Hand-over after the visit to the engine plant.

The customer runs gantry loaders and machining cells with vertical servo axes, and its own fitters repair them. It has had loads drop when a motor was unbolted. It wants a flange-mounted, power-off safety brake between motor and machine, supplied with a play-free shaft coupling. We would deliver 1,500 a year.

**Duty**
- Braking torque 6 N·m nominal. The load pulls with up to 4 N·m at the shaft. Neither brake nor motor may put more than 10 N·m into the drive.
- 24 V DC ±10 %, 21 W, 6,000 rpm.
- Up to 20 releases a minute. It closes at standstill, except in an emergency.
- The control needs a "released" signal.
- Coolant splash and dust: IP54 once closed up.

**What it must fit**
- Motor: IEC 60072 flange FF100 (80 mm spigot, 100 mm bolt circle, M6), shaft 14 × 30 mm, up to 8 kg with its centre 100 mm behind the flange.
- Machine: the same flange pattern, M6 threads. Its 14 mm shaft ends 32 mm in front of the mounting face and may be 0.1 mm out of line. The coupling has a bore of 55 mm, 50 mm deep, with a hand hole.
- At most 90 mm between the two mounting faces, and 5.5 kg.
- The plant fits its own terminal cover (58 × 64 mm, four M4 on 46 × 52 mm, 20 mm hollow) and M12 × 1.5 plugs. Supply cable 7 mm, through an M16 gland.

**Repairs**
- The motor must come off with the load hanging.
- Fitters renew the wearing part at a bench with hand tools, without shimming or adjusting the brake.

**Money**
- Works cost at most €280.
- We are a turning and grinding shop that buys its castings. New tooling is limited to €60,000 in all, and assembly is by hand at one bench.

**Design reasoning**

**Holding the load with the motor on the bench**

The hard case is a fitter unbolting the motor while the load hangs. A brake inside the motor leaves with the motor. A brake whose disc sits on the motor's shaft lets go as soon as that shaft is drawn out. So the brake needs its own shaft, held in its own frame, with the motor plugged into the rear and the machine coupled to the front.

The torque has to stay between 4 N·m, which the load pulls, and 10 N·m, which the drive may see. A permanent-magnet brake would be shorter, but it needs a release current held between two limits, and this supply swings by 10 %. Springs that close and a magnet that opens need only enough current, so I take those.

**Everything between two faces**

The FF100 pattern also sets the diameter. M6 heads on the 100 mm circle reach in to a radius of 45 mm. A housing bore of 80 mm with a 3.6 mm wall ends at 43.6 mm and clears them. An 84 mm magnet would not fit. The magnet is 79.4 mm.

Counting back from the machine's face:
- The fixed friction face is at 20 mm.
- The lined rotor takes 7 mm, the armature 6 mm and the air gap 0.25 mm.
- The magnet takes 29 mm and ends at 62.25 mm.
- The motor clamp runs from 64 to 76 mm.
- The motor's face is at 80 mm.

Two rotors would halve the spring force, but another 7 mm rotor and a 4 mm plate make 91 mm, over the limit. A second 12 mm bearing makes 92 mm. So there is one rotor and one bearing, and the motor's shaft steadies the rear end.

The lining runs from 44 to 62 mm, with a mean radius of 26.7 mm. Six springs of 13.06 N/mm, compressed from 22.8 to 18 mm, give 6 × 62.7 = 376 N. Two faces at a friction coefficient of 0.3 give 2 × 0.3 × 376 N × 26.7 mm = 6.0 N·m. The phenolic friction compound ranges from 0.24 to 0.42, which means 4.8 to 8.4 N·m.

The output flange itself is the front friction face. That saves a plate and its length. It is C45, turned from a plate blank, with the face and the housing's pilot ground. The three spacers that carry the magnet stand on the same plane, so a light regrind of a worn flange leaves the air gap alone. The spacers are hardened C45, 13.25 mm between shoulders. They set the gap to 0.25 ±0.03 mm with nothing to adjust. They also stop the armature turning: half of 8.4 N·m at 35.5 mm is 118 N, shared by three.

The rotor is 7075 aluminium and slides on 26 teeth of module 1. The load on them is 8.4 N·m / 13 mm = 646 N over about 330 mm² of flank, or 2 MPa, so aluminium will do. The lining is pressed round its web and through six holes, then faced on both sides as one piece, so no glue line adds to the air gap.

**Opening it on 21 watts**

The coil has 905 turns at 27 ohms: 24 V gives 0.89 A, 21 W and 800 ampere-turns. Carrier and armature are mild steel, for its magnetic behaviour, and the armature is case hardened for wear. The springs sit in the outer pole, which leaves the inner pole whole. I estimate 700 N of pull hot and at 21.6 V, against 376 N to start the stroke and 396 N at its end. The inner pole stands back 0.04 mm, so that residual magnetism does not hold the armature. Potting fills the groove and leads the coil's heat into the outer pole.

**Shaft, clamp and coupling**

The shaft is 42CrMo4. At 10 N·m its 14 mm end sees 16 × 10,000 / (π × 14³) = 19 MPa. A sealed 6004 bearing suits 6,000 rpm. It lies between a lip and a circlip in the flange.

At the rear, a split ring with one M5 screw squeezes a slit sleeve onto the motor's shaft. I estimate that it holds 25 N·m. A small radial screw keeps the slack ring in place. The fitter reaches the M5 through the M12 × 1.5 hole in the side, 13.5 mm above the axis. The screw turns with the shaft, so the control has to park the shaft at that one angle before the brake closes.

A jaw coupling with a soft insert would be cheaper, but the insert yields and wears. I use two aluminium clamp hubs bonded to a bought steel bellows rated at 15 N·m. It is 49 mm across and ends 43 mm in front of the face. The brake's shaft stops at 30 mm, 2 mm short of the machine's.

**Housing, box and wires**

The housing decides much of the cost. Cut from solid, 100 × 100 × 65 mm of iron is 4.7 kg, most of which becomes chips. Die-cast aluminium would save over a kilogram, but the mass limit doesn't need it, and a second die strains the tooling budget. So it is sand-cast iron with the corner scallops cast to size. The ends, bores, flats and holes are machined. Four M5 screws at about 6 kN each hold it to the flange. The motor's weight puts 8 × 9.81 × 0.165 = 13 N·m on that joint.

The die goes to the terminal box, which has many small posts, wells and feet. Two screws clamp it through feet that squeeze a 2 mm foam gasket to 1.3 mm. Inside are a bought six-pole spring-clamp strip, a varistor across the coil, and an M4 inductive sensor. The sensor faces a steel flag on the armature, 0.73 mm away when braked and 0.48 mm when released. The coil's leads rise through a sleeved hole in the magnet and a slot in the housing. The sensor's cable arches about 13 mm above the box's top face, inside the plant's 20 mm cover.

**Building and relining**

The coil is potted into its carrier. The six springs are pressed to 18 mm in that carrier's own pockets, over a load cell, and swapped until together they give 365 to 387 N. Two shoulder screws then keep springs and armature on the magnet as one loose unit. The bearing and shaft go into the flange, then rotor, spacers, magnet, clamp ring and housing. Flag, sensor, box, strip and coupling follow.

To reline it, the fitter takes off the strip, box, sensor bracket and flag, then the housing, clamp ring and magnet, and slides on a new rotor. This takes hex keys, a screwdriver and a small spanner. The air gap comes back by itself, but the sensor has to be set again.

**Against the brief**

- Torque: between 4 and 10 N·m by calculation, but with too little in hand. With a worn lining the springs fall to 363 N, and 2 × 0.24 × 363 N × 26.7 mm = 4.65 N·m, over 4. The top is 8.4, under 10. Springs 10 % off would make these 4.2 and 9.3. For a load above a fitter, 1.3 times its torque is usual, or 5.2 N·m. So each magnet's springs are matched until their force, measured in its own pockets, is within 3 %. That alone leaves 0.97 × 4.65 = 4.5 N·m at the least, and the 5.2 is missed. The lining needs a compound that stays between 0.28 and 0.42, which has to be found and may cost more. The two together would give 0.97 × 2 × 0.28 × 363 N × 26.7 mm = 5.3 N·m at the least and 1.03 × 8.4 = 8.7 N·m at the most. The motor's own limit of 10 N·m has to be set in its control, as the clamp would pass on more.
- Supply, 24 V and 21 W: met at 24 V. At 26.4 V the cold coil takes 26.4² / 27 = 26 W, so its temperature is to be tested. Release hot and at low voltage is to be tested. At the wear limit, a gap of 0.42 mm, I expect 390 N against 363 N, which is thin. Springs 10 % strong would need 399 N and stay shut; the matched ones need at most 374 N, only 4 % under my estimate, so release has to be tested at that gap too.
- 6,000 rpm: to be tested on the balanced unit.
- Length 80 mm and mass 4.9 kg: met, against 90 mm and 5.5 kg.
- Flange patterns, motor shaft, cover, plug and gland: met by their sizes. The gland takes cables of 5 to 9 mm.
- Motor of 8 kg: met at rest. 13 N·m over the 88 mm between the upper and lower M5 screws is 147 N, against 12 kN of preload in each pair. Shocks on a moving gantry are to be tested.
- Coupling room: met, 49 × 43 mm in a bore of 55 × 50 mm. An offset of 0.1 mm is to be tested; I estimate that the bellows takes 0.15 mm.
- 20 releases a minute: to be tested. The varistor takes 0.1 W; at an estimated 0.25 J a stop that is 24.
- Released signal: to be tested. The stroke is only 0.25 mm, so each sensor is set by hand.
- IP54: to be tested with cover, plug and motor on. The joint between flange and housing is bare metal and needs a sealant, which isn't in the model yet.
- Motor change under load: met only if the shaft is parked at the right angle. After an emergency stop or a motor failure at another angle the clamp screw can't be reached, and the load has to be propped first: missed there. The clamp must give way to a play-free plug-in coupling that parts at any angle as the motor is drawn off; its torque, centring and length have to be worked out within 90 mm and 5.5 kg. The model below still lacks this and the changes to lining and sensor; all of them hold up its release for production. The brake must not be run without a motor.
- Relining without shims or adjustment: met for the air gap, missed for the sensor, which has to be set again within the 0.25 mm stroke. The sensor must move into the magnet, which comes off as one unit with the armature, so that it stays set; whether it switches properly in the coil's field has to be tested. Much has to come off first. Only 0.17 mm of wear is available, and its life under emergency stops is to be tested.
- Cost and tooling: not costed. The cast scallops, the single bearing, the flange used as friction face and the single die-casting tool serve them. Before release, quotes have to show whether the unit stays within €280, and the box's die, the housing's pattern and the moulds for lining and coil former within €60,000 together. A timed trial build has to show whether one bench can assemble 1,500 a year by hand.

One question remains for the buyer. The splines have 0.06 mm of play at a radius of 13 mm, or 0.26°, and the armature's notches have 0.3 mm at 35.5 mm, or 0.48°. One friction face alone holds only 3 N·m, so a load of 4 N·m can turn the held shaft by up to about 0.7° before the armature bears on its spacers. The buyer has to be asked whether the axis may sink by that much; if not, the notches and splines need closer fits.

design.py (build123d, millimetres) builds the pieces and their assembly, and ends with product, the parts list, where each made piece names the folder of its shop programs. Its other words: bodies: what moves as one, the first standing still; joins: how the copies of a body hold; joints: a tree, each at 0 in the pose drawn; after: joints that move first; holds_by: the pair that keeps a setting, or hand, or load; stops: copies that meet at the end of a range; springs: their two ends; cables: drawn only; order: each copy with the way it comes from, and how far; show: about six seconds of the product at work; part_of: the larger machine; in_place: wound, tied or threaded where it sits; yearly: how many are made in a year; spec: the ratings, loads, sizes and flows of such a product; drives: what moves each axis; tolerances: datums, sizes and fits that matter, by piece. Part 1 of 2:

FILE: design.py
"""Spring-applied safety brake for servo axes, size 100 (6 N m, 24 V, 21 W), with a bellows coupling on its output.

The shaft lies along x; x = 0 is the output flange's mounting face, and the motor is bolted on at the rear.
Pieces on the shaft's axis are built along their own z, which points to the rear, with their own y up.
The unit stands without its box lid and its access plug.
"""

import math

from build123d import *


# ---- Body
SQUARE = 100  # across the flats of both flanges
CORNER_D = 130
LENGTH = 80  # from mounting face to mounting face
AXIS_Z = SQUARE / 2
BOLT_CIRCLE = 100  # servo flange IEC 60072 FF100, at both ends
SPIGOT_D = 80  # the standard's j6 is turned to js7
EDGE = 0.5  # lead-in chamfers
BREAK = 0.4  # on the flanges' outlines
POINT = 140  # drill point
THREADS = {3: (0.5, 2.5), 4: (0.7, 3.3), 5: (0.8, 4.2), 6: (1, 5), 12: (1.5, 10.5), 16: (1.5, 14.5)}  # pitch, tap drill
CLEAR = {3: 3.4, 4: 4.5, 5: 5.5}  # clearance holes
HEADS = {3: (5.5, 2.5), 4: (7, 3), 5: (8.5, 4)}  # ISO 4762: head, key
SHEET_T = SHEET_R = 1.52  # 16 gauge, and its bend radius

# ---- Output flange
FLANGE_T = 15
SPIGOT_H = 3
RELIEF_W, RELIEF_H = 2.4, 1  # groove round the spigot
MOUNT_HOLE = 7
PILOT_D, PILOT_H = 79.99, 5  # 80 g6, centres the housing; its end is the fixed friction face
LIP_D = 36
BEARING_D, BEARING_OD, BEARING_W = 20, 42, 12  # ball bearing 6004
BEARING_X = 3
BEARING_LAND, SEAL_BELOW = 27, 0.3  # outside of its inner ring; its seals lie under its faces
O_RING_CORD = 1.5  # keeps the outer ring from creeping
O_GROOVE_D, O_GROOVE_W = 44.5, 2
BORE_CLIP_T, BORE_CLIP_GROOVE, BORE_CLIP_SLOT = 1.75, 44.5, 1.85  # DIN 472
BORE_CLIP_B, BORE_CLIP_LUG, BORE_CLIP_GAP, BORE_CLIP_HOLE = 4.1, 5.9, 7.1, 2.5
DOWEL_D, DOWEL_L, DOWEL_IN, DOWEL_SEAT = 4, 12, 7, 3.98
DOWEL_AT, DOWEL_DRILL = (-45, -12), 3.8
FLANGE_SCREWS = [(x, y) for x in (-12, 12) for y in (-44, 44)]  # M5, from the rear
FLANGE_SCREW_L = 65
FLANGE_TAP = (8.5, 11)  # thread depth, drill depth
CARRIER_TAP = (10.5, 13.5)

# ---- Housing
HOUSING_L = LENGTH - FLANGE_T
WAIST_L = 42.5
SCALLOP_AT, SCALLOP_R = 27, 14  # from the axis to the scallops' floors, half way along the waist
SCALLOP_DRAFT = 1  # they are cast to size
SCALLOP_EDGE_R = 4
SCALLOP_RUN_OUT = 0.5  # the rounded edges end this far outside the flats
SCALLOP_END_R = 3
PAD_HALF, PAD_R = 32, 8.5  # the upper scallops curl out under the box
BORE_D, BORE_L = 80, 48
REAR_BORE_D = 46
RECESS_H = 3.5  # takes the motor's spigot
MOTOR_TAP = (12, 16)  # M6
SINK_D, SINK_H = 9, 7  # for the heads of the flange screws
DOWEL_HOLE, DOWEL_HOLE_H = 4.1, 7
ACCESS_X, ACCESS_UP = 70, 13.5  # M12 x 1.5, the way to the clamp screw
ACCESS_TAP, ACCESS_DEPTH = 11, 38  # the plug's thread ends short of the motor's recess
ACCESS_SPOT_D, ACCESS_SPOT_H, ACCESS_SINK_D = 17, 0.7, 13
FLAG_WAY_X, FLAG_WAY_L, FLAG_WAY_W = 20.5, 14.5, 15  # window in the pad, for the switching flag and a feeler gauge
LEAD_SLOT_W, LEAD_SLOT_PAST = 6, 3.5  # it runs on as a slot, along which the coil's leads slide while the housing goes on
BOX_TAP = (8, 10.5)
BRACKET_TAP = (6, 8)

# ---- Brake
FRICTION_X = FLANGE_T + PILOT_H
AIR_GAP = 0.25
LINING_ID, ROTOR_D, LINING_T, LINING_DRAFT = 44, 62, 2, 1
WEB_D, WEB_T = 59, 3
KEY_HOLE_D, KEY_CIRCLE, KEY_HOLES = 4, 51.5, 6  # the lining is moulded through them and round the web's rim
ROTOR_T = WEB_T + 2 * LINING_T
HUB_D, HUB_L = 33, 8
MODULE, TEETH, PRESSURE_ANGLE = 1, 26, 20
SPLINE_PLAY = 0.06  # taken off the shaft's teeth
SPLINE_TIP_D, SPLINE_ROOT_D = MODULE * (TEETH + 2), MODULE * (TEETH - 2.5)
ROTOR_BORE, ROTOR_ROOT_D = 24.8, MODULE * (TEETH + 2.5)
ARMATURE_X = FRICTION_X + ROTOR_T
ARMATURE_D, ARMATURE_T = 79, 6
ARMATURE_FLAT = 39  # seat of the switching flag
ARMATURE_TAP = (6, 8)
COLLAR_ROOM_D, COLLAR_ROOM_H, COLLAR_ROOM_R = 34, 3.5, 0.8  # in the armature, for the rotor's collar; behind it the whole inner pole is covered
MAGNET_BORE = 29.5
POLE_X = ARMATURE_X + ARMATURE_T + AIR_GAP
RESIDUAL_GAP = 0.04  # the inner pole stands back, so that about 100 N of residual pull is left against 395 N of springs
CARRIER_D, CARRIER_L, CARRIER_CHAMFER = 79.4, 29, 1.5
GROOVE_ID, GROOVE_OD, GROOVE_H = 45, 63, 23
CHANNEL_W, CHANNEL_H = 8, 3  # down the groove's outer wall: the splices and leads lie in it as the coil goes in
CHANNEL_AT = (0, GROOVE_OD / 2 + CHANNEL_H - CHANNEL_W / 2)
LEAD_D, LEAD_Z, LEAD_WAY_D = 1.6, 19.5, 5.5  # the lead passage, behind the pole face
LEAD_X = POLE_X + LEAD_Z
LEAD_GROOVE_W, LEAD_GROOVE_H = 8, 2.5  # the leads lie in it while the mouth of the housing passes
FLAG_ROOM_L, FLAG_ROOM_H = 2, 1.2  # a flat on the rim, clear of the switching flag
SLEEVE_D, SLEEVE_BORE, SLEEVE_L = 5.7, 4.5, 2.5  # lines the passage
POLE_CIRCLE = 71  # springs, spacers and retaining screws
SPACER_ANGLES = (30, 150, 270)
SPRING_ANGLES = range(0, 360, 60)
RETAINER_ANGLES = (15, 195)
SPACER_D, SPACER_BORE = 8, 4.2
SPACER_L = POLE_X - FRICTION_X
SPACER_PILOT_D, SPACER_PILOT_L, SPACER_LEAD = 5.9, 2, 0.4
SPACER_SEAT_D, SPACER_SEAT_H = 6, 2.5
NOTCH_W, NOTCH_AT = 8.3, POLE_CIRCLE / 2 - 0.3  # only the notches' sides bear on the spacers
HEAD_NOTCH_W, HEAD_NOTCH_H = 8, 5
CARRIER_SCREW_L = 45
# Two shoulder screws keep the armature and the springs on the loose magnet. In the brake their heads stand 0.75 clear of it.
RETAINER_D, RETAINER_L, RETAINER_HEAD_D, RETAINER_HEAD_H, RETAINER_KEY = 4, 10, 7, 3, 2
RETAINER_THREAD, RETAINER_THREAD_L, RETAINER_NECK_D, RETAINER_NECK_L = 3, 7, 2.2, 1.5
RETAINER_SEAT_D, RETAINER_SEAT_H, RETAINER_TAP, RETAINER_HOLE = 4.5, 3, (11, 13), 5
SPRING_D, SPRING_WIRE, SPRING_COILS = 5.8, 1.1, 11
SPRING_L, SPRING_FREE = 18, 22.8  # 13.1 N/mm: six give 376 N, and 2 x 0.3 x 376 N x 26.7 mm = 6 N m
POCKET_D, POCKET_H = 6.2, SPRING_L - AIR_GAP  # the widest spring of EN 15800 grade 2 slides freely in the plated pocket
FORMER_WALL, FORMER_L, FORMER_DRAFT, FORMER_R = 1, 22, 0.6, 0.5
FORMER_ID, FORMER_OD = GROOVE_ID + 0.2, GROOVE_OD - 0.8
START_SLOT_W = 1.5  # in the former's front cheek, for the start of the winding
WINDING_ID = FORMER_ID + 2 * FORMER_WALL
WINDING_OD = 62  # 905 turns of 0.355 wire under tape: 27 ohms, 0.89 A, 800 ampere-turns
POTTING_BELOW = 0.3  # the resin stays under the pole faces

# ---- Shaft
SHAFT_END_D, SHAFT_L = 14.01, 30  # IEC 60072 shaft end 14 k6 x 30
CLAMP_BORE = 14.02  # 14 F7, for such an end: in the shaft's rear and in both hubs
SHAFT_SEAT_D = 20.01  # 20 k6
SHAFT_CLIP_T, SHAFT_CLIP_GROOVE, SHAFT_CLIP_SLOT = 1.2, 19, 1.3  # DIN 471
SHAFT_CLIP_B, SHAFT_CLIP_LUG, SHAFT_CLIP_GAP, SHAFT_CLIP_HOLE = 2.6, 4, 3.6, 2
SHAFT_SHOULDER_D, SHAFT_BODY_D, SHAFT_EDGE = 23.4, 21, 0.3
SPLINE_X, SPLINE_L = FRICTION_X, 10.5
RING_D, RING_BORE, RING_W = 40, 17, 12
RING_X = ACCESS_X - RING_W / 2
SHAFT_END = RING_X + RING_W
MOTOR_BORE_L, MOTOR_DRILL_D, MOTOR_DRILL_L = 27, 13.5, 28.5
SHAFT_SLEEVE_D, SLEEVE_SLIT = RING_BORE - 0.02, 1
SLEEVE_SLIT_L = 16  # it runs on past the ring into the body, so that the sleeve's halves can bend onto the motor's shaft
RING_SLIT, RING_SEAT, RING_SINK_D = 2, 5.5, 9.5
RING_SCREW_L = 16
RING_PIN_L, RING_PIN_SINK_D = 8, 6  # a radial M3 screw ends in a hole of the sleeve, and keeps the slack ring in its place
RING_PIN_SHORT = 0.5  # its tip stays this far off the motor's shaft
RING_PIN_SEAT = round(CLAMP_BORE / 2 + RING_PIN_SHORT + RING_PIN_L, 1)
BALANCE_D, BALANCE_R, BALANCE_ANGLES = 5.6, 14.5, (-93, -63, -33)  # opposite the slit and the seat of the screw's head

# ---- Bellows coupling
COUPLING_X = -4  # its rear face
COUPLING_D, COUPLING_HUB_L, COUPLING_GAP = 49, 15.5, 8
COUPLING_TURN = -16
COUPLING_EDGE = 0.3
JAW_L, CROSS_SLOT_W, CROSS_SLOT_TURN = 10, 1.2, 34
SLIT_W, SLIT_PAST = 2, 17.5  # the slit ends this far beyond the axis
SLIT_SAW_D = 50  # its floor is the saw's arc
HUB_SCREW_R, HUB_SEAT, HUB_SINK_D, HUB_SCREW_L = 17, 6, 7.5, 16  # M4
HUB_RELIEF_D = 15
HUB_SPOT_D, HUB_SPOT_AT = 6.5, 13  # where the tap starts
CUFF_D, CUFF_L, BOND_LINE = 46, 3.2, 0.1
HUB_BALANCE_D, HUB_BALANCE_H, HUB_BALANCE_R, HUB_BALANCE_ANGLES = 7.5, 9.5, 17, (-150, -116)  # opposite the slots
LINE_AT, LINE_W, LINE_H = 12, 0.5, 0.3  # fine groove round the inner hub
BELLOWS_D, BELLOWS_WALL, BELLOWS_PITCH, BELLOWS_WAVES = 47.5, 0.2, 3.2, 2
BELLOWS_CREST_R = 1
BELLOWS_BORE = 33  # its three folds are deep, so that it takes 0.15 of offset between the shafts

# ---- Terminal box
BOX_X = 44
BOX_L, BOX_W, BOX_H, BOX_R = 58, 64, 26, 5
BOX_WALL, BOX_FLOOR, FLOOR_R = 3, 3, 1
BOX_DRAFT, CORE_DRAFT = 1, 2
RIM_W, RIM_H = 1, 1.8
POST_X, LID_Y, WELL_Y = 23, 26, 18  # lid screws on 46 x 52, fixing screws on 46 x 36
LID_HOLES = [(x, y) for x in (-POST_X, POST_X) for y in (-LID_Y, LID_Y)]
WELLS = [(-POST_X, -WELL_Y), (POST_X, WELL_Y)]
CORNER_POST, CORNER_POST_R, ROOM_R = 5.6, 4.5, 2.6  # metal inboard of those holes, and its radii
WELL_D, WELL_FLOOR = 8, 4
LID_TAP = (8, 10.5)
UNDER_D, UNDER_H = 6, 12  # cores out the corner posts
WINDOW_X, WINDOW_L, WINDOW_W, WINDOW_R = -4, 39, 22, 7  # opening in floor and gasket
STRIP_X, STRIP_SCREW_Y = 4.5, 22.5
STRIP_POST_D, STRIP_POST_H, STRIP_RIB = 6, 14.7, 2.5
STRIP_TAP, STRIP_SCREW_L = (7.5, 9.5), 8
EARTH_AT, EARTH_BOSS_D, EARTH_BOSS_H = (20, -12.5), 7, 7
EARTH_SCREW_L, WASHER_D, WASHER_BORE, WASHER_T = 8, 7.6, 4.1, 0.9
GLAND_X, GLAND_Z = -6.5, 12.5  # M16 x 1.5 (EN 60423), tapped into the far wall
GLAND_H = 14.5
GLAND_PAD_D, GLAND_PAD_AT, GLAND_PAD_FLANK = 21, 34.4, 30  # a pad outside that wall
GLAND_SEAT, GLAND_TAP = 33.5, 5  # it is faced, and leaves over three turns of thread
FOOT_D, FOOT_H = 7, 1.3  # the screws clamp through two feet, which squeeze the gasket by 35 %
GASKET_T = 2  # drawn free
BOX_Z = SQUARE + FOOT_H
BOX_SCREW_L = 12

# ---- Release monitor
FLAG_X, FLAG_W, FLAG_L, FLAG_H, FLAG_CORNER = 22, 12, 11, 24, 1
FLAG_HOLES = [(ARMATURE_X + ARMATURE_T / 2 - FLAG_X, y) for y in (-3, 3)]
SENSOR_D, SENSOR_L, SENSOR_UP = 4, 22, 9
# The gap is 0.48 released and 0.73 braked. The nuts, which a spanner reaches from above in front of the strip, set each unit to switch
# at mid-stroke: 0.06 of drift either way and 0.03 of hysteresis take 0.15 of a stroke of 0.22 at the least.
SENSOR_GAP = 0.73
SENSOR_X = FLAG_X + SHEET_T + SENSOR_GAP
NUT_AF, NUT_T = 7, 2
BRACKET_X = 30
BRACKET_W, BRACKET_L, BRACKET_H, BRACKET_CORNER = 20, 11.5, 13, 6.5
BRACKET_HOLES = [(8, y) for y in (-6.5, 6.5)]
BRACKET_EYE, BRACKET_SCREW_L = 4.2, 6

# ---- Terminal strip
POLES = (8, 8, 5, 5, 5, 5)  # coil +, coil -, earth, sensor black, blue, brown
STRIP_D, STRIP_H, STRIP_END = 25, 17, 1.5
STRIP_SHOULDER, STRIP_NECK, STRIP_TOP = 10, 21, 15.5
STRIP_FOOT_T, STRIP_FOOT_W, STRIP_FOOT_L = 2, 8, 51
ENTRY_Z, ENTRY_X, ENTRY_D, ENTRY_L = 5.5, 9, 2, 4
STRIP_Z = BOX_Z + STRIP_POST_H
VARISTOR_D, VARISTOR_T = 15.5, 4.3
VARISTOR_LEAD_D, VARISTOR_REACH, VARISTOR_DROP = 0.8, 16.5, 4.5
FERRULE_L, FERRULE_COLLAR_D, FERRULE_COLLAR_L = 9, 2.7, 5
LUG_T, LUG_RING, LUG_L, LUG_BARREL, LUG_BARREL_L = 0.8, 8, 12, 3.2, 5  # DIN 46234 4-1
LABEL_L, LABEL_W, LABEL_T, LABEL_AT = 86, 12, 0.2, (-2, 8)  # its near end lies on the corner

UP = (Align.CENTER, Align.CENTER, Align.MIN)
DOWN = (Align.CENTER, Align.CENTER, Align.MAX)


def polar(r, angle):
    return r * math.cos(math.radians(angle)), r * math.sin(math.radians(angle))


MOUNT_HOLES = [polar(BOLT_CIRCLE / 2, a) for a in range(45, 360, 90)]
SPACERS = [polar(POLE_CIRCLE / 2, a) for a in SPACER_ANGLES]
SPRINGS = [polar(POLE_CIRCLE / 2, a) for a in SPRING_ANGLES]
RETAINERS = [polar(POLE_CIRCLE / 2, a) for a in RETAINER_ANGLES]
KEYS = [polar(KEY_CIRCLE / 2, k * 360 / KEY_HOLES) for k in range(KEY_HOLES)]
BALANCE_HOLES = [polar(BALANCE_R, a) for a in BALANCE_ANGLES]
HUB_BALANCE_HOLES = [polar(HUB_BALANCE_R, a) for a in HUB_BALANCE_ANGLES]
POLE_Y = [sum(POLES) / 2 - sum(POLES[:k]) - w / 2 for k, w in enumerate(POLES)]


# ---------------------------------------------------------------- features that several pieces share


def turned(*points):
    """A solid of revolution about z, through (diameter, z) points."""
    with BuildPart(mode=Mode.PRIVATE) as solid:
        with BuildSketch(Plane.XZ):
            Polygon(*[(d / 2, z) for d, z in points], align=None)
        revolve(axis=Axis.Z)
    return solid.part


def tube(outside, inside, length):
    with BuildPart(mode=Mode.PRIVATE) as part:
        with BuildSketch():
            Circle(outside / 2)
            Circle(inside / 2, mode=Mode.SUBTRACT)
        extrude(amount=length)
    return part.part


def circles(builder, d, *heights):
    """The round edges of one diameter: all of them, or those at the heights given."""
    edges = builder.edges().filter_by(GeomType.CIRCLE).filter_by(lambda edge: math.isclose(edge.radius, d / 2))
    return [edge for edge in edges if not heights or any(abs(edge.center().Z - z) < 1e-6 for z in heights)]


def drilled(d, depth, mouth=None, mouth_depth=0):
    """A blind hole down from z = 0, with its drill point; the first part may be tapped or reamed to a larger size."""
    tip = depth + d / 2 / math.tan(math.radians(POINT / 2))
    top = [(mouth, 0), (mouth, -mouth_depth), (d, -mouth_depth)] if mouth else [(d, 0)]
    return turned((0, 0), *top, (d, -depth), (0, -tip))


def tapped(size, depths):
    return drilled(THREADS[size][1], depths[1], size, depths[0])


def facing(origin, normal):
    """The place of a hole or screw on a face that looks along normal."""
    return Location(Plane(origin=origin, z_dir=normal))


def flange_outline():
    with BuildSketch(mode=Mode.PRIVATE) as outline:
        Rectangle(SQUARE, SQUARE)
        Circle(CORNER_D / 2, mode=Mode.INTERSECT)
    return outline.sketch


def flank(r, thin):
    """Half the angle that a tooth of the shaft takes up at radius r, in degrees."""
    pressure, pitch_r = math.radians(PRESSURE_ANGLE), MODULE * TEETH / 2
    there = math.acos(min(1, pitch_r * math.cos(pressure) / r))
    return math.degrees((math.pi * MODULE / 2 - thin) / (2 * pitch_r) + math.tan(pressure) - pressure - math.tan(there) + there)


def toothed(low_d, high_d, thin):
    """Involute teeth between two diameters, one of them on +x."""
    low, mid, high = low_d / 2, MODULE * TEETH / 2, high_d / 2
    with BuildSketch(mode=Mode.PRIVATE) as teeth:
        with BuildLine():
            for k in range(TEETH):
                a, step = k * 360 / TEETH, 360 / TEETH
                ThreePointArc(*[polar(r, a - flank(r, thin)) for r in (low, mid, high)])
                ThreePointArc(polar(high, a - flank(high, thin)), polar(high, a), polar(high, a + flank(high, thin)))
                ThreePointArc(*[polar(r, a + flank(r, thin)) for r in (high, mid, low)])
                ThreePointArc(polar(low, a + flank(low, thin)), polar(low, a + step / 2), polar(low, a + step - flank(low, thin)))
        make_face()
    return teeth.sketch


def notches(width, inner):
    """Three notches, open to the rim, round the spacers' places; inner: the radius at which their ends are centred."""
    with BuildSketch(mode=Mode.PRIVATE) as slots:
        with PolarLocations(inner + width / 2, len(SPACER_ANGLES), SPACER_ANGLES[0]):
            SlotCenterToCenter(width, width)
    return slots.sketch


# ---------------------------------------------------------------- frame


def make_output_flange():
    """z = 0 is the mounting face."""
    with BuildPart() as flange:
        extrude(flange_outline(), amount=FLANGE_T)
        chamfer([edge for face in flange.faces().filter_by(Plane.XY) for edge in face.edges()], BREAK)
        Cylinder(SPIGOT_D / 2, SPIGOT_H, align=DOWN)
        Cylinder(PILOT_D / 2, FRICTION_X, align=UP)
        with BuildSketch():
            Circle(SPIGOT_D / 2 + RELIEF_W)
            Circle(SPIGOT_D / 2, mode=Mode.SUBTRACT)
        extrude(amount=RELIEF_H, mode=Mode.SUBTRACT)
        # bearing seat with its lip and two grooves
        with Locations((0, 0, FRICTION_X)):
            CounterBoreHole(LIP_D / 2, BEARING_OD / 2, FRICTION_X - BEARING_X)
        for z, d, w in ((BEARING_X, O_GROOVE_D, O_GROOVE_W), (BEARING_X + BEARING_W, BORE_CLIP_GROOVE, BORE_CLIP_SLOT)):
            with Locations((0, 0, z)):
                Cylinder(d / 2, w, align=UP, mode=Mode.SUBTRACT)
        chamfer(circles(flange, SPIGOT_D, -SPIGOT_H) + circles(flange, PILOT_D, FRICTION_X) + circles(flange, BEARING_OD, FRICTION_X), EDGE)
        with Locations(*MOUNT_HOLES):
            Hole(MOUNT_HOLE / 2)
        # holes for the housing and the magnet
        with Locations(*[(x, y, FLANGE_T) for x, y in FLANGE_SCREWS]):
            add(tapped(5, FLANGE_TAP), mode=Mode.SUBTRACT)
        with Locations((*DOWEL_AT, FLANGE_T)):
            add(drilled(DOWEL_DRILL, DOWEL_IN + 2, DOWEL_SEAT, DOWEL_IN + 0.5), mode=Mode.SUBTRACT)
        with Locations(*[(x, y, FRICTION_X) for x, y in SPACERS]):
            add(tapped(4, CARRIER_TAP), mode=Mode.SUBTRACT)
            Cylinder(SPACER_SEAT_D / 2, SPACER_SEAT_H, align=DOWN, mode=Mode.SUBTRACT)
    return flange.part


def waist_growth(z):
    """The metal that the draft adds to the scallops' walls at z."""
    return (z - WAIST_L / 2) * math.tan(math.radians(SCALLOP_DRAFT))


def waist_outline(z):
    """The housing between its flanges: a cross, whose upper arm widens into the pad for the box."""
    grow, turn = waist_growth(z), SCALLOP_AT + SCALLOP_R
    a, pad, out = SCALLOP_AT + grow, PAD_HALF + grow, SQUARE / 2 + SCALLOP_RUN_OUT + grow
    lip = turn + math.sqrt((PAD_R - grow) ** 2 - (SCALLOP_AT + PAD_R - pad) ** 2)
    with BuildSketch(mode=Mode.PRIVATE) as cross:
        with BuildLine():
            Polyline((0, out + SCALLOP_END_R), (pad, out + SCALLOP_END_R), (pad, lip))
            RadiusArc((pad, lip), (a, turn), grow - PAD_R)
            RadiusArc((a, turn), (turn, a), grow - SCALLOP_R)
            Polyline((turn, a), (out, a), (out, -a), (turn, -a))
            RadiusArc((turn, -a), (a, -turn), grow - SCALLOP_R)
            Polyline((a, -turn), (a, -out), (0, -out))
            mirror(about=Plane.YZ)
        make_face()
        fillet([v for v in cross.vertices() if math.dist(sorted((abs(v.X), abs(v.Y))), (a, out)) < 1e-6], SCALLOP_EDGE_R)
        fillet([v for v in cross.vertices() if abs(abs(v.X) - pad) < 1e-6], EDGE)
    return Plane.XY.offset(z) * cross.sketch


def waist_and_block(front, rear):
    """The cast scallops, ending in a block that is wider than the housing."""
    with BuildPart(mode=Mode.PRIVATE) as body:
        loft([waist_outline(front), waist_outline(WAIST_L)], ruled=True)
        with Locations((0, 0, WAIST_L)):
            Box(CORNER_D, CORNER_D, rear - WAIST_L, align=UP)
        fillet(body.faces().filter_by(Plane.XY).group_by(Axis.Z)[1][0].inner_wires()[0].edges(), SCALLOP_END_R)
    return body.part


def pad_window():
    """Seen from above, with x along the shaft from the mounting face."""
    with BuildSketch(mode=Mode.PRIVATE) as window:
        with Locations((FLAG_WAY_X, 0)):
            RectangleRounded(FLAG_WAY_L, FLAG_WAY_W, LEAD_SLOT_W / 2, align=(Align.MIN, Align.CENTER))
        with Locations((LEAD_X + LEAD_SLOT_PAST, 0)):
            SlotOverall(LEAD_X - FLAG_WAY_X, LEAD_SLOT_W, align=(Align.MAX, Align.CENTER))
        fillet([v for v in window.vertices() if math.dist((v.X, abs(v.Y)), (FLAG_WAY_X + FLAG_WAY_L, LEAD_SLOT_W / 2)) < 1e-6], 1)
    return window.sketch


def make_housing():
    """z = 0 is the face that bears on the output flange."""
    top, side = SQUARE / 2, -SQUARE / 2
    with BuildPart() as housing:
        add(waist_and_block(0, HOUSING_L))
        extrude(flange_outline(), amount=HOUSING_L, mode=Mode.INTERSECT)
        chamfer(housing.edges().group_by(Axis.Z)[-1], BREAK)
        # room for the brake, for the clamp ring and for the motor's spigot
        Cylinder(BORE_D / 2, BORE_L, align=UP, mode=Mode.SUBTRACT)
        with Locations((0, 0, HOUSING_L)):
            CounterBoreHole(REAR_BORE_D / 2, SPIGOT_D / 2, RECESS_H)
        chamfer(circles(housing, BORE_D, 0) + circles(housing, SPIGOT_D, HOUSING_L), EDGE)
        with Locations(*[(x, y, HOUSING_L) for x, y in MOUNT_HOLES]):
            add(tapped(6, MOTOR_TAP), mode=Mode.SUBTRACT)
        with Locations(*[(x, y, HOUSING_L) for x, y in FLANGE_SCREWS]):
            CounterBoreHole(CLEAR[5] / 2, SINK_D / 2, SINK_H)
        with Locations(facing((*DOWEL_AT, 0), (0, 0, -1))):
            add(drilled(DOWEL_HOLE, DOWEL_HOLE_H), mode=Mode.SUBTRACT)
        # access hole
        with Locations(facing((side, ACCESS_UP, ACCESS_X - FLANGE_T), (-1, 0, 0))):
            add(tapped(12, (ACCESS_TAP, ACCESS_DEPTH)), mode=Mode.SUBTRACT)
            Cylinder(ACCESS_SPOT_D / 2, ACCESS_SPOT_H, align=DOWN, mode=Mode.SUBTRACT)
            with Locations((0, 0, -ACCESS_SPOT_H)):
                Cone(0, ACCESS_SINK_D / 2, ACCESS_SINK_D / 2, align=DOWN, mode=Mode.SUBTRACT)
        # the pad under the box
        extrude(Plane(origin=(0, top, -FLANGE_T), x_dir=(0, 0, 1), z_dir=(0, 1, 0)) * pad_window(), amount=-top / 2, mode=Mode.SUBTRACT)
        with Locations(*[facing((y, top, BOX_X + x - FLANGE_T), (0, 1, 0)) for x, y in WELLS]):
            add(tapped(4, BOX_TAP), mode=Mode.SUBTRACT)
        with Locations(*[facing((y, top, BRACKET_X + x - FLANGE_T), (0, 1, 0)) for x, y in BRACKET_HOLES]):
            add(tapped(3, BRACKET_TAP), mode=Mode.SUBTRACT)
    return housing.part


# ---------------------------------------------------------------- brake


def lead_channel():
    with BuildSketch(mode=Mode.PRIVATE) as channel:
        with Locations(CHANNEL_AT):
            Circle(CHANNEL_W / 2)
    return channel.sketch


def make_coil_carrier():
    """z = 0 is the outer pole's face."""
    with BuildPart() as carrier:
        Cylinder(CARRIER_D / 2, CARRIER_L, align=UP)
        Hole(MAGNET_BORE / 2)
        chamfer(carrier.edges().group_by(Axis.Z)[-1], CARRIER_CHAMFER)
        Cylinder(GROOVE_OD / 2, RESIDUAL_GAP, align=UP, mode=Mode.SUBTRACT)
        with BuildSketch():
            Circle(GROOVE_OD / 2)
            Circle(GROOVE_ID / 2, mode=Mode.SUBTRACT)
            add(lead_channel())
        extrude(amount=GROOVE_H, mode=Mode.SUBTRACT)
        with Locations(*SPRINGS):
            Cylinder(POCKET_D / 2, POCKET_H, align=UP, mode=Mode.SUBTRACT)
        with Locations(*SPACERS):
            Hole(CLEAR[4] / 2)
            Cylinder(SPACER_SEAT_D / 2, SPACER_SEAT_H, align=UP, mode=Mode.SUBTRACT)
        with Locations(*[facing((x, y, 0), (0, 0, -1)) for x, y in RETAINERS]):
            add(tapped(RETAINER_THREAD, RETAINER_TAP), mode=Mode.SUBTRACT)
            Cylinder(RETAINER_SEAT_D / 2, RETAINER_SEAT_H, align=DOWN, mode=Mode.SUBTRACT)
        extrude(Plane.XY.offset(CARRIER_L) * notches(HEAD_NOTCH_W, POLE_CIRCLE / 2), amount=-HEAD_NOTCH_H, mode=Mode.SUBTRACT)
        with Locations(facing((0, CARRIER_D / 2, LEAD_Z), (0, 1, 0))):
            Cylinder(LEAD_WAY_D / 2, (CARRIER_D - GROOVE_OD) / 2, align=DOWN, mode=Mode.SUBTRACT)
        with BuildSketch(Plane.XZ.offset(-CARRIER_D / 2)):
            SlotCenterPoint((0, CARRIER_L), (0, LEAD_Z), LEAD_GROOVE_W)
        extrude(amount=LEAD_GROOVE_H, mode=Mode.SUBTRACT)
        with Locations((0, CARRIER_D / 2, 0)):
            Box(CARRIER_D, 2 * FLAG_ROOM_H, 2 * FLAG_ROOM_L, mode=Mode.SUBTRACT)
    return carrier.part


def start_slot():
    """What the slot takes out of the former's front cheek; it opens toward the cheek's outer face."""
    with BuildPart(mode=Mode.PRIVATE) as slot:
        with BuildSketch(Plane.XY.offset(FORMER_WALL)):
            with Locations((0, WINDING_ID / 2 + FORMER_R)):
                Rectangle(START_SLOT_W, FORMER_OD - WINDING_ID, align=(Align.CENTER, Align.MIN))
        extrude(amount=-FORMER_WALL, taper=-5)
    return slot.part


def make_coil_former():
    """Its bore is drafted from the middle, and its cheeks toward their rims."""
    lean = math.tan(math.radians(FORMER_DRAFT))
    waist, core, outside = FORMER_ID / 2, WINDING_ID / 2, FORMER_OD / 2
    mouth, rim = waist + FORMER_L / 2 * lean, FORMER_WALL - (outside - core) * lean
    half = [(mouth, 0), (outside, 0), (outside, rim), (core, FORMER_WALL)]
    with BuildPart() as former:
        with BuildSketch(Plane.XZ):
            Polygon(*half, *[(r, FORMER_L - z) for r, z in reversed(half)], (waist, FORMER_L / 2), align=None)
        revolve(axis=Axis.Z)
        fillet(circles(former, WINDING_ID), FORMER_R)
        add(start_slot(), mode=Mode.SUBTRACT)
    return former.part


def make_coil_winding():
    with BuildPart() as winding:
        add(tube(WINDING_OD, WINDING_ID, FORMER_L - 2 * FORMER_WALL))
        fillet(circles(winding, WINDING_ID), FORMER_R)
    return winding.part


def make_coil_sleeve():
    return tube(SLEEVE_D, SLEEVE_BORE, SLEEVE_L)


def make_potting():
    """A cap over the coil, and a jacket that leads its heat into the outer pole."""
    with BuildPart() as resin:
        add(tube(GROOVE_OD, FORMER_OD, GROOVE_H - POTTING_BELOW))
        extrude(lead_channel(), amount=GROOVE_H, mode=Mode.SUBTRACT)  # the resin round the splices is left out
        with BuildSketch():
            Circle(GROOVE_OD / 2)
            Circle(GROOVE_ID / 2, mode=Mode.SUBTRACT)
            add(lead_channel())
        extrude(amount=GROOVE_H - FORMER_L - POTTING_BELOW)
    return resin.part


def make_brake_spring():
    return tube(SPRING_D, SPRING_D - 2 * SPRING_WIRE, SPRING_L)


def make_spacer():
    """z = 0 is the shoulder that seats on the flange."""
    ends = (-SPACER_PILOT_L, SPACER_L + SPACER_PILOT_L)
    with BuildPart() as spacer:
        Cylinder(SPACER_D / 2, SPACER_L, align=UP)
        with Locations((0, 0, SPACER_L / 2)):
            Cylinder(SPACER_PILOT_D / 2, SPACER_L + 2 * SPACER_PILOT_L)
        Hole(SPACER_BORE / 2)
        chamfer(circles(spacer, SPACER_PILOT_D, *ends), SPACER_LEAD)
    return spacer.part


def armature_outline(stock=0):
    """stock: left in the notches for the mill."""
    with BuildSketch(mode=Mode.PRIVATE) as outline:
        Circle(ARMATURE_D / 2)
        Circle(MAGNET_BORE / 2, mode=Mode.SUBTRACT)
        add(notches(NOTCH_W - 2 * stock, NOTCH_AT), mode=Mode.SUBTRACT)
        with Locations((0, ARMATURE_FLAT)):
            Rectangle(ARMATURE_D, ARMATURE_T, align=(Align.CENTER, Align.MIN), mode=Mode.SUBTRACT)
    return outline.sketch


def make_armature():
    """z = 0 is the friction face."""
    with BuildPart() as armature:
        extrude(armature_outline(), amount=ARMATURE_T)
        Cylinder(COLLAR_ROOM_D / 2, COLLAR_ROOM_H, align=UP, mode=Mode.SUBTRACT)
        fillet(circles(armature, COLLAR_ROOM_D, COLLAR_ROOM_H), COLLAR_ROOM_R)
        with Locations(*RETAINERS):
            Hole(RETAINER_HOLE / 2)
        with Locations(*[facing((y, ARMATURE_FLAT, ARMATURE_T / 2), (0, 1, 0)) for _, y in FLAG_HOLES]):
            add(tapped(3, ARMATURE_TAP), mode=Mode.SUBTRACT)
    return armature.part


def rotor_blank():
    """z = 0 is the front of the web; the collar points to the rear."""
    with BuildPart(mode=Mode.PRIVATE) as blank:
        Cylinder(WEB_D / 2, WEB_T, align=UP)
        Cylinder(HUB_D / 2, HUB_L, align=UP)
        chamfer(circles(blank, HUB_D, HUB_L), EDGE)
        with Locations(*KEYS):
            Hole(KEY_HOLE_D / 2)
    return blank.part


def make_rotor():
    with BuildPart() as rotor:
        add(rotor_blank())
        Hole(ROTOR_BORE / 2)
        chamfer(circles(rotor, ROTOR_BORE, 0), EDGE)
        extrude(toothed(ROTOR_BORE - 0.04, ROTOR_ROOT_D, 0), amount=HUB_L, mode=Mode.SUBTRACT)
    return rotor.part


def make_lining(stock=0):
    """Both friction faces as one moulding on the rotor; z = 0 is the front of the web. stock: left on each face for the lathe."""
    middle, half = WEB_T / 2, ROTOR_T / 2 + stock
    lean = 2 * half * math.tan(math.radians(LINING_DRAFT))
    with BuildPart() as lining:
        add(turned((LINING_ID, middle), (LINING_ID + lean, middle - half), (ROTOR_D - lean, middle - half),
                   (ROTOR_D, middle), (ROTOR_D - lean, middle + half), (LINING_ID + lean, middle + half)))
        add(rotor_blank(), mode=Mode.SUBTRACT)
    return lining.part


# ---------------------------------------------------------------- shaft


def shaft_outline(stock=0):
    """(diameter, z) from the output end to the rear; stock: left on the diameters that are ground."""
    end, seat, sleeve = SHAFT_END_D + stock, SHAFT_SEAT_D + stock, SHAFT_SLEEVE_D
    shoulder, rear = BEARING_X + BEARING_W, SPLINE_X + SPLINE_L
    rise, fall = (SPLINE_TIP_D - SHAFT_SHOULDER_D) / 2, (SPLINE_TIP_D - SHAFT_BODY_D) / 2
    return [
        (end - 2 * EDGE, -SHAFT_L), (end, EDGE - SHAFT_L), (end, 0),  # output end
        (seat - 2 * SHAFT_EDGE, 0), (seat, SHAFT_EDGE), (seat, shoulder), (SHAFT_SHOULDER_D, shoulder),  # bearing seat
        (SHAFT_SHOULDER_D, SPLINE_X - rise), (SPLINE_TIP_D, SPLINE_X), (SPLINE_TIP_D, rear), (SHAFT_BODY_D, rear + fall),  # spline blank
        (SHAFT_BODY_D, RING_X), (sleeve, RING_X), (sleeve, SHAFT_END - SHAFT_EDGE), (sleeve - 2 * SHAFT_EDGE, SHAFT_END),  # sleeve
    ]


def make_shaft():
    """z = 0 is the shoulder of the output end, level with the mounting face."""
    with BuildPart() as shaft:
        with BuildSketch(Plane.XZ):
            Polygon((0, -SHAFT_L), *[(d / 2, z) for d, z in shaft_outline()], (0, SHAFT_END), align=None)
        revolve(axis=Axis.Z)
        with BuildSketch(Plane.XY.offset(BEARING_X + BEARING_W)):
            Circle(SPLINE_TIP_D)
            add(toothed(SPLINE_ROOT_D, SPLINE_TIP_D + 0.1, SPLINE_PLAY), mode=Mode.SUBTRACT)
        extrude(amount=2 * SPLINE_L, mode=Mode.SUBTRACT)
        with Locations((0, 0, BEARING_X - SHAFT_CLIP_SLOT)):
            add(tube(SHAFT_SHOULDER_D, SHAFT_CLIP_GROOVE, SHAFT_CLIP_SLOT), mode=Mode.SUBTRACT)
        with Locations((0, 0, SHAFT_END)):
            add(drilled(MOTOR_DRILL_D, MOTOR_DRILL_L, CLAMP_BORE, MOTOR_BORE_L), mode=Mode.SUBTRACT)
            Cone(CLAMP_BORE / 2, CLAMP_BORE / 2 + SHAFT_EDGE, SHAFT_EDGE, align=DOWN, mode=Mode.SUBTRACT)
            Box(SLEEVE_SLIT, 2 * SHAFT_BODY_D, SLEEVE_SLIT_L, align=DOWN, mode=Mode.SUBTRACT)
        with Locations(facing((0, 0, ACCESS_X), (-1, 0, 0))):
            Cylinder(CLEAR[3] / 2, SHAFT_BODY_D, align=UP, mode=Mode.SUBTRACT)
    return shaft.part


def clamp_screw_hole(size, sink_d, seat, reach):
    """Across a slit that lies in z = 0: counterbore and clearance above it, thread below."""
    return turned((0, reach), (sink_d, reach), (sink_d, seat), (CLEAR[size], seat), (CLEAR[size], 0), (size, 0), (size, -reach), (0, -reach))


def make_clamp_ring():
    with BuildPart() as ring:
        Cylinder(RING_D / 2, RING_W, align=UP)
        Hole(RING_BORE / 2)
        chamfer(ring.edges().filter_by(GeomType.CIRCLE), EDGE)
        Box(RING_SLIT, RING_D, RING_W, align=(Align.CENTER, Align.MIN, Align.MIN), mode=Mode.SUBTRACT)
        with Locations(facing((0, ACCESS_UP, RING_W / 2), (-1, 0, 0))):
            add(clamp_screw_hole(5, RING_SINK_D, RING_SEAT, RING_D / 2), mode=Mode.SUBTRACT)
        # the seat of the screw's head is open to the rim
        with Locations((-RING_SEAT, ACCESS_UP, RING_W / 2)):
            Box(RING_D, RING_D, RING_SINK_D, align=(Align.MAX, Align.MIN, Align.CENTER), mode=Mode.SUBTRACT)
        with Locations(facing((-RING_PIN_SEAT, 0, RING_W / 2), (-1, 0, 0))):
            Cylinder(RING_PIN_SINK_D / 2, RING_D / 2, align=UP, mode=Mode.SUBTRACT)
            Cylinder(3 / 2, RING_PIN_L, align=DOWN, mode=Mode.SUBTRACT)
        with Locations(*BALANCE_HOLES):
            Hole(BALANCE_D / 2)
    return ring.part


def slit_saw_centre():
    """(x, z) at which the saw that cuts a hub's slit ends its cut."""
    r, depth = SLIT_SAW_D / 2, JAW_L + CROSS_SLOT_W / 2
    return math.sqrt(r**2 - (r - depth) ** 2) - SLIT_PAST, depth - r


def coupling_hub(line):
    """z = 0 is the outer face and the slit opens to +x; the cross slot frees the jaw on +y."""
    with BuildPart() as hub:
        Cylinder(COUPLING_D / 2, COUPLING_HUB_L, align=UP)
        with Locations((0, 0, COUPLING_HUB_L)):
            CounterBoreHole(CLAMP_BORE / 2, CUFF_D / 2, CUFF_L)
            Hole(HUB_RELIEF_D / 2, COUPLING_HUB_L - JAW_L)
        chamfer(circles(hub, COUPLING_D) + circles(hub, CLAMP_BORE, 0) + circles(hub, CUFF_D, COUPLING_HUB_L), COUPLING_EDGE)
        if line:
            with Locations((0, 0, LINE_AT)):
                add(tube(COUPLING_D + 1, COUPLING_D - 2 * LINE_H, LINE_W), mode=Mode.SUBTRACT)
        with BuildSketch(Plane.XY.offset(JAW_L)):
            Rectangle(2 * COUPLING_D, COUPLING_D, rotation=-CROSS_SLOT_TURN, align=(Align.CENTER, Align.MIN))
        extrude(amount=CROSS_SLOT_W, mode=Mode.SUBTRACT)
        x, z = slit_saw_centre()
        with BuildSketch(Plane.XZ):
            with Locations((x + COUPLING_D / 2, z)):
                SlotCenterToCenter(COUPLING_D, SLIT_SAW_D)
        extrude(amount=SLIT_W / 2, both=True, mode=Mode.SUBTRACT)
        with Locations(facing((HUB_SCREW_R, 0, JAW_L / 2), (0, 1, 0))):
            add(clamp_screw_hole(4, HUB_SINK_D, HUB_SEAT, COUPLING_D / 2), mode=Mode.SUBTRACT)
        with Locations(facing((HUB_SCREW_R, -HUB_SPOT_AT, JAW_L / 2), (0, -1, 0))):
            Cylinder(HUB_SPOT_D / 2, HUB_SPOT_AT, align=UP, mode=Mode.SUBTRACT)
        with Locations(*[(x, y, COUPLING_HUB_L - CUFF_L) for x, y in HUB_BALANCE_HOLES]):
            add(drilled(HUB_BALANCE_D, HUB_BALANCE_H), mode=Mode.SUBTRACT)
    return hub.part


def make_outer_hub():
    return coupling_hub(line=False)


def make_inner_hub():
    return coupling_hub(line=True)


def make_bellows():
    """Centred on z = 0. A fold lies on each side of each crest, and a wide cuff at each end is bonded into a hub."""
    t, half = BELLOWS_WALL, COUPLING_GAP / 2 + CUFF_L
    cuff, fold = CUFF_D / 2 - BOND_LINE, BELLOWS_PITCH - 2 * BELLOWS_CREST_R
    flank_z = (BELLOWS_WAVES * BELLOWS_PITCH + fold) / 2
    with BuildPart() as bellows:
        for inset, mode in ((0, Mode.ADD), (t, Mode.SUBTRACT)):
            with BuildSketch(Plane.XZ) as section:
                Rectangle(cuff - inset, 2 * half, align=(Align.MIN, Align.CENTER))
                Rectangle(cuff, 2 * flank_z, align=(Align.MIN, Align.CENTER), mode=Mode.SUBTRACT)
                Rectangle(BELLOWS_D / 2 - BELLOWS_PITCH, 2 * half, align=(Align.MIN, Align.CENTER))
                with Locations((BELLOWS_D / 2 - inset, 0)), GridLocations(0, BELLOWS_PITCH, 1, BELLOWS_WAVES):
                    SlotOverall(BELLOWS_PITCH * 2, 2 * (BELLOWS_CREST_R - inset), align=(Align.MAX, Align.CENTER))
                with Locations((BELLOWS_BORE / 2 + t - inset, 0)), GridLocations(0, BELLOWS_PITCH, 1, BELLOWS_WAVES + 1):
                    SlotOverall(BELLOWS_D / 2, fold + 2 * inset, align=(Align.MIN, Align.CENTER), mode=Mode.SUBTRACT)
                fillet([v for v in section.vertices() if math.dist((v.X, abs(v.Y)), (cuff - inset, flank_z + inset)) < 1e-6], fold / 2 - inset)
            revolve(axis=Axis.Z, mode=mode)
    return bellows.part


# ---------------------------------------------------------------- terminal box


def box_room(grow=0):
    """The inside of the box at its rim, between the four corner posts."""
    inner_x = POST_X - CORNER_POST + grow
    with BuildSketch(mode=Mode.PRIVATE) as room:
        Rectangle(BOX_L - 2 * (BOX_WALL - grow), BOX_W - 2 * (BOX_WALL - grow))
        for x, y in LID_HOLES + WELLS:
            with Locations((math.copysign(inner_x + BOX_L / 2, x), math.copysign(abs(y) - CORNER_POST + grow + BOX_W / 2, y))):
                Rectangle(BOX_L, BOX_W, mode=Mode.SUBTRACT)
        corners = list(room.vertices())
        posts = [abs(abs(v.X) - inner_x) < 1e-6 and abs(v.Y) < LID_Y for v in corners]
        for at, post in zip([v.center() for v in corners], posts):
            fillet(room.vertices().sort_by_distance(at)[0], CORNER_POST_R - grow if post else ROOM_R + grow)
    return room.sketch


def window_outline():
    with BuildSketch(mode=Mode.PRIVATE) as window:
        with Locations((WINDOW_X, 0)):
            RectangleRounded(WINDOW_L, WINDOW_W, WINDOW_R)
    return window.sketch


def pin(d, length, draft):
    """A tapered core or boss from z = 0 down; d is its size at z = 0, and a negative draft widens it."""
    return turned((0, 0), (d, 0), (d - 2 * length * math.tan(math.radians(draft)), -length), (0, -length))


def boss(d, rib, height):
    """A boss from z = 0 down, with a rib along +x that ties it to a wall."""
    with BuildPart(mode=Mode.PRIVATE) as solid:
        with BuildSketch() as outline:
            Circle(d / 2)
            Rectangle(BOX_L / 2, rib, align=(Align.MIN, Align.CENTER))
            if rib < d:
                fillet(outline.vertices().filter_by_position(Axis.X, 0, d / 2), FLOOR_R)
        extrude(amount=-height, taper=-CORE_DRAFT)
    return solid.part


def gland_pad():
    """It runs from the gland up to the parting, and leans with the wall."""
    lean, reach = math.radians(BOX_DRAFT), GLAND_PAD_AT - BOX_W / 2 + 1
    face = Plane(origin=(GLAND_X, GLAND_PAD_AT - (BOX_H - GLAND_Z) * math.tan(lean), GLAND_Z), x_dir=(-1, 0, 0), z_dir=(0, math.cos(lean), -math.sin(lean)))
    with BuildPart(mode=Mode.PRIVATE) as pad:
        with BuildSketch(face):
            SlotCenterPoint((0, BOX_H / 2), (0, 0), GLAND_PAD_D)
        extrude(amount=-reach, taper=-GLAND_PAD_FLANK)
        split(bisect_by=Plane.XY.offset(BOX_H), keep=Keep.BOTTOM)
    return pad.part


def box_casting():
    """The box as it leaves the die; z = 0 is its underside."""
    top = BOX_H + RIM_H
    lean = (top - BOX_FLOOR) * math.tan(math.radians(CORE_DRAFT))
    with BuildPart() as box:
        with BuildSketch(Plane.XY.offset(BOX_H)):
            RectangleRounded(BOX_L, BOX_W, BOX_R)
        extrude(amount=-BOX_H, taper=BOX_DRAFT)
        add(gland_pad())
        with Locations(*WELLS):
            add(pin(FOOT_D, FOOT_H, 2 * CORE_DRAFT))
        loft([Plane.XY.offset(BOX_H) * box_room(RIM_W + 0.1), Plane.XY.offset(top) * box_room(RIM_W)], ruled=True)
        with BuildPart(mode=Mode.SUBTRACT) as room:
            loft([Plane.XY.offset(BOX_FLOOR) * box_room(-lean), Plane.XY.offset(top) * box_room()], ruled=True)
            # posts for the terminal strip, and the earth boss
            posts = [Location((STRIP_X, side * STRIP_SCREW_Y, STRIP_POST_H), side * 90) * boss(STRIP_POST_D, STRIP_RIB, STRIP_POST_H) for side in (-1, 1)]
            add([*posts, Location((*EARTH_AT, EARTH_BOSS_H)) * boss(EARTH_BOSS_D, EARTH_BOSS_D, EARTH_BOSS_H)], mode=Mode.SUBTRACT)
            fillet({*room.edges(Select.NEW), *room.faces().sort_by(Axis.Z)[0].edges()}, FLOOR_R)
        extrude(Plane.XY.offset(BOX_FLOOR) * window_outline(), amount=-BOX_FLOOR, taper=2 * CORE_DRAFT, mode=Mode.SUBTRACT)
        with Locations(*[(x, y, BOX_H) for x, y in WELLS]):
            add(pin(WELL_D - 0.4, BOX_H - WELL_FLOOR - 0.4, CORE_DRAFT), mode=Mode.SUBTRACT)
        with Locations(*[(x, y, BOX_H) for x, y in LID_HOLES]):
            add(pin(THREADS[4][1] - 0.2, LID_TAP[0], 2 * CORE_DRAFT), mode=Mode.SUBTRACT)
        with Locations(*[facing((x, y, 0), (0, 0, -1)) for x, y in LID_HOLES]):
            add(pin(UNDER_D, UNDER_H, 2 * CORE_DRAFT), mode=Mode.SUBTRACT)
    return box.part


def make_terminal_box():
    with BuildPart() as box:
        add(box_casting())
        with Locations(*[(x, y, BOX_H) for x, y in LID_HOLES]):
            add(tapped(4, LID_TAP), mode=Mode.SUBTRACT)
        with Locations(*[(x, y, WELL_FLOOR) for x, y in WELLS]):
            Cylinder(CLEAR[4] / 2, WELL_FLOOR + FOOT_H, align=DOWN, mode=Mode.SUBTRACT)
            Cylinder(WELL_D / 2, BOX_H - WELL_FLOOR, align=UP, mode=Mode.SUBTRACT)
        with Locations(*[(STRIP_X, y, STRIP_POST_H) for y in (-STRIP_SCREW_Y, STRIP_SCREW_Y)]):
            add(tapped(3, STRIP_TAP), mode=Mode.SUBTRACT)
        with Locations((*EARTH_AT, EARTH_BOSS_H)):
            Cylinder(4 / 2, EARTH_BOSS_H, align=DOWN, mode=Mode.SUBTRACT)
        with Locations(facing((GLAND_X, GLAND_SEAT, GLAND_Z), (0, 1, 0))):
            Cylinder(BOX_H, BOX_WALL, align=UP, mode=Mode.SUBTRACT)
            Cylinder(16 / 2, GLAND_TAP + 1, align=DOWN, mode=Mode.SUBTRACT)
    return box.part


def gasket_outline():
    less = 2 * BOX_H * math.tan(math.radians(BOX_DRAFT))
    return round(BOX_L - less, 1), round(BOX_W - less, 1), BOX_R - EDGE


def make_box_gasket():
    with BuildPart() as gasket:
        with BuildSketch():
            RectangleRounded(*gasket_outline())
            add(window_outline(), mode=Mode.SUBTRACT)
            with Locations(*WELLS):
                Circle(FOOT_D / 2, mode=Mode.SUBTRACT)
        extrude(amount=GASKET_T)
    return gasket.part

def sheet_angle(width, length, height, corner, holes):
    """The upright's outer face is x = 0, and the foot, with its holes for M3, lies on z = 0."""
    t = SHEET_T
    with BuildPart(mode=Mode.PRIVATE) as angle:
        with BuildSketch(Plane.XZ) as section:
            Polygon((0, 0), (length, 0), (length, t), (t, t), (t, height), (0, height), align=None)
            fillet(section.vertices().sort_by_distance((t, t, 0))[0], SHEET_R)
            fillet(section.vertices().sort_by_distance((0, 0, 0))[0], SHEET_R + t)
        extrude(amount=width / 2, both=True)
        chamfer(angle.edges().filter_by(Axis.X).group_by(Axis.Z)[-1], corner)
        with Locations(*holes):
            Hole(CLEAR[3] / 2)
    return angle.part


def make_switching_flag():
    """Stands on the armature's rim; its upright is the sensor's flat target."""
    return sheet_angle(FLAG_W, FLAG_L, FLAG_H, FLAG_CORNER, FLAG_HOLES)


def make_sensor_bracket():
    with BuildPart() as bracket:
        add(sheet_angle(BRACKET_W, BRACKET_L, BRACKET_H, BRACKET_CORNER, BRACKET_HOLES))
        with Locations(facing((0, 0, SENSOR_UP), (-1, 0, 0))):
            Hole(BRACKET_EYE / 2)
    return bracket.part


# ---------------------------------------------------------------- bought


def cap_screw(size, length):
    head, key = HEADS[size]
    with BuildPart() as screw:
        Cylinder(head / 2, size, align=UP)
        Cylinder(size / 2, length, align=DOWN)
        chamfer(circles(screw, head, size) + circles(screw, size, -length), 0.1 * size)
        with BuildSketch(Plane.XY.offset(size)):
            RegularPolygon(key / 2, 6, major_radius=False)
        extrude(amount=-0.55 * size, mode=Mode.SUBTRACT)
    return screw.part


def make_retaining_screw():
    """z = 0 is the end of its shoulder, and the thread points down."""
    top = RETAINER_L + RETAINER_HEAD_H
    with BuildPart() as screw:
        add(turned((0, top), (RETAINER_HEAD_D, top), (RETAINER_HEAD_D, RETAINER_L), (RETAINER_D, RETAINER_L), (RETAINER_D, 0), (RETAINER_NECK_D, 0),
                   (RETAINER_NECK_D, -RETAINER_NECK_L), (RETAINER_THREAD, -RETAINER_NECK_L), (RETAINER_THREAD, -RETAINER_THREAD_L), (0, -RETAINER_THREAD_L)))
        chamfer(circles(screw, RETAINER_HEAD_D, top) + circles(screw, RETAINER_THREAD, -RETAINER_THREAD_L), 0.3)
        with BuildSketch(Plane.XY.offset(top)):
            RegularPolygon(RETAINER_KEY / 2, 6, major_radius=False)
        extrude(amount=-RETAINER_HEAD_H / 2, mode=Mode.SUBTRACT)
    return screw.part


def make_bearing_inner_ring():
    return tube(BEARING_LAND, BEARING_D, BEARING_W)


def make_bearing_outer_ring():
    """With its balls and seals, which lie below the rings' faces."""
    with BuildPart() as ring:
        Cylinder(BEARING_OD / 2, BEARING_W, align=UP)
        Hole((BEARING_LAND + 0.1) / 2)
        with Locations((0, 0, 0), (0, 0, BEARING_W)):
            Cylinder(LIP_D / 2, 2 * SEAL_BELOW, mode=Mode.SUBTRACT)
    return ring.part


def make_o_ring():
    with BuildPart() as ring:
        Torus((O_GROOVE_D - O_RING_CORD) / 2, O_RING_CORD / 2)
    return ring.part


def make_shaft_circlip():
    inner, wide = SHAFT_CLIP_GROOVE / 2, 2 * SHAFT_CLIP_HOLE
    across = SHAFT_CLIP_GAP / 2 + wide / 2
    down = math.sqrt((inner + SHAFT_CLIP_LUG - SHAFT_CLIP_HOLE) ** 2 - across**2)
    with BuildPart() as ring:
        with BuildSketch():
            with Locations((0, 0.2 * SHAFT_CLIP_B)):
                Circle(inner + 0.8 * SHAFT_CLIP_B)
            with Locations((-across, -0.6 * inner), (across, -0.6 * inner)):
                Rectangle(wide, inner + SHAFT_CLIP_LUG, align=(Align.CENTER, Align.MAX))
            Circle(inner + SHAFT_CLIP_LUG, mode=Mode.INTERSECT)
            Circle(inner, mode=Mode.SUBTRACT)
            Rectangle(SHAFT_CLIP_GAP, inner + 2 * SHAFT_CLIP_LUG, align=(Align.CENTER, Align.MAX), mode=Mode.SUBTRACT)
            with Locations((-across, -down), (across, -down)):
                Circle(SHAFT_CLIP_HOLE / 2, mode=Mode.SUBTRACT)
        extrude(amount=SHAFT_CLIP_T)
    return ring.part


def make_bore_circlip():
    outer = BORE_CLIP_GROOVE / 2
    reach, across = outer - BORE_CLIP_LUG + BORE_CLIP_HOLE, BORE_CLIP_GAP / 2 + BORE_CLIP_HOLE
    turn = math.asin(across / reach)
    with BuildPart() as ring:
        with BuildSketch():
            Circle(outer + BORE_CLIP_B)
            with Locations((0, -0.2 * BORE_CLIP_B)):
                Circle(outer - 0.8 * BORE_CLIP_B, mode=Mode.SUBTRACT)
            with Locations(Location((0, 0, 0), (0, 0, math.degrees(turn)))):
                with Locations((-BORE_CLIP_GAP / 4, -outer)):
                    Rectangle(2 * BORE_CLIP_HOLE + BORE_CLIP_GAP / 2, 2 * BORE_CLIP_LUG)
            mirror(about=Plane.YZ)
            Circle(outer, mode=Mode.INTERSECT)
            Rectangle(BORE_CLIP_GAP, 2 * outer, align=(Align.CENTER, Align.MAX), mode=Mode.SUBTRACT)
            with Locations(*[(side * across, -reach * math.cos(turn)) for side in (-1, 1)]):
                Circle(BORE_CLIP_HOLE / 2, mode=Mode.SUBTRACT)
        extrude(amount=BORE_CLIP_T)
    return ring.part


def make_dowel():
    with BuildPart() as dowel:
        add(turned((0, 0), (DOWEL_D - 0.4, 0), (DOWEL_D, 0.6), (DOWEL_D, DOWEL_L - 0.3), (DOWEL_D - 0.6, DOWEL_L), (0, DOWEL_L)))
    return dowel.part


def make_proximity_sensor():
    """z = 0 is the sensing face."""
    with BuildPart() as sensor:
        Cylinder(SENSOR_D / 2, SENSOR_L, align=UP)
        chamfer(sensor.edges().filter_by(GeomType.CIRCLE), 0.3)
    return sensor.part


def make_sensor_nut():
    with BuildPart() as nut:
        with BuildSketch():
            RegularPolygon(NUT_AF / 2, 6, major_radius=False)
            Circle(SENSOR_D / 2, mode=Mode.SUBTRACT)
        extrude(amount=NUT_T)
    return nut.part


def entries(pole):
    """Where wires go into a pole, along the strip: a wide pole takes two on each side."""
    return [POLE_Y[pole] + dy for dy in ((2, -2) if POLES[pole] == max(POLES) else (0,))]
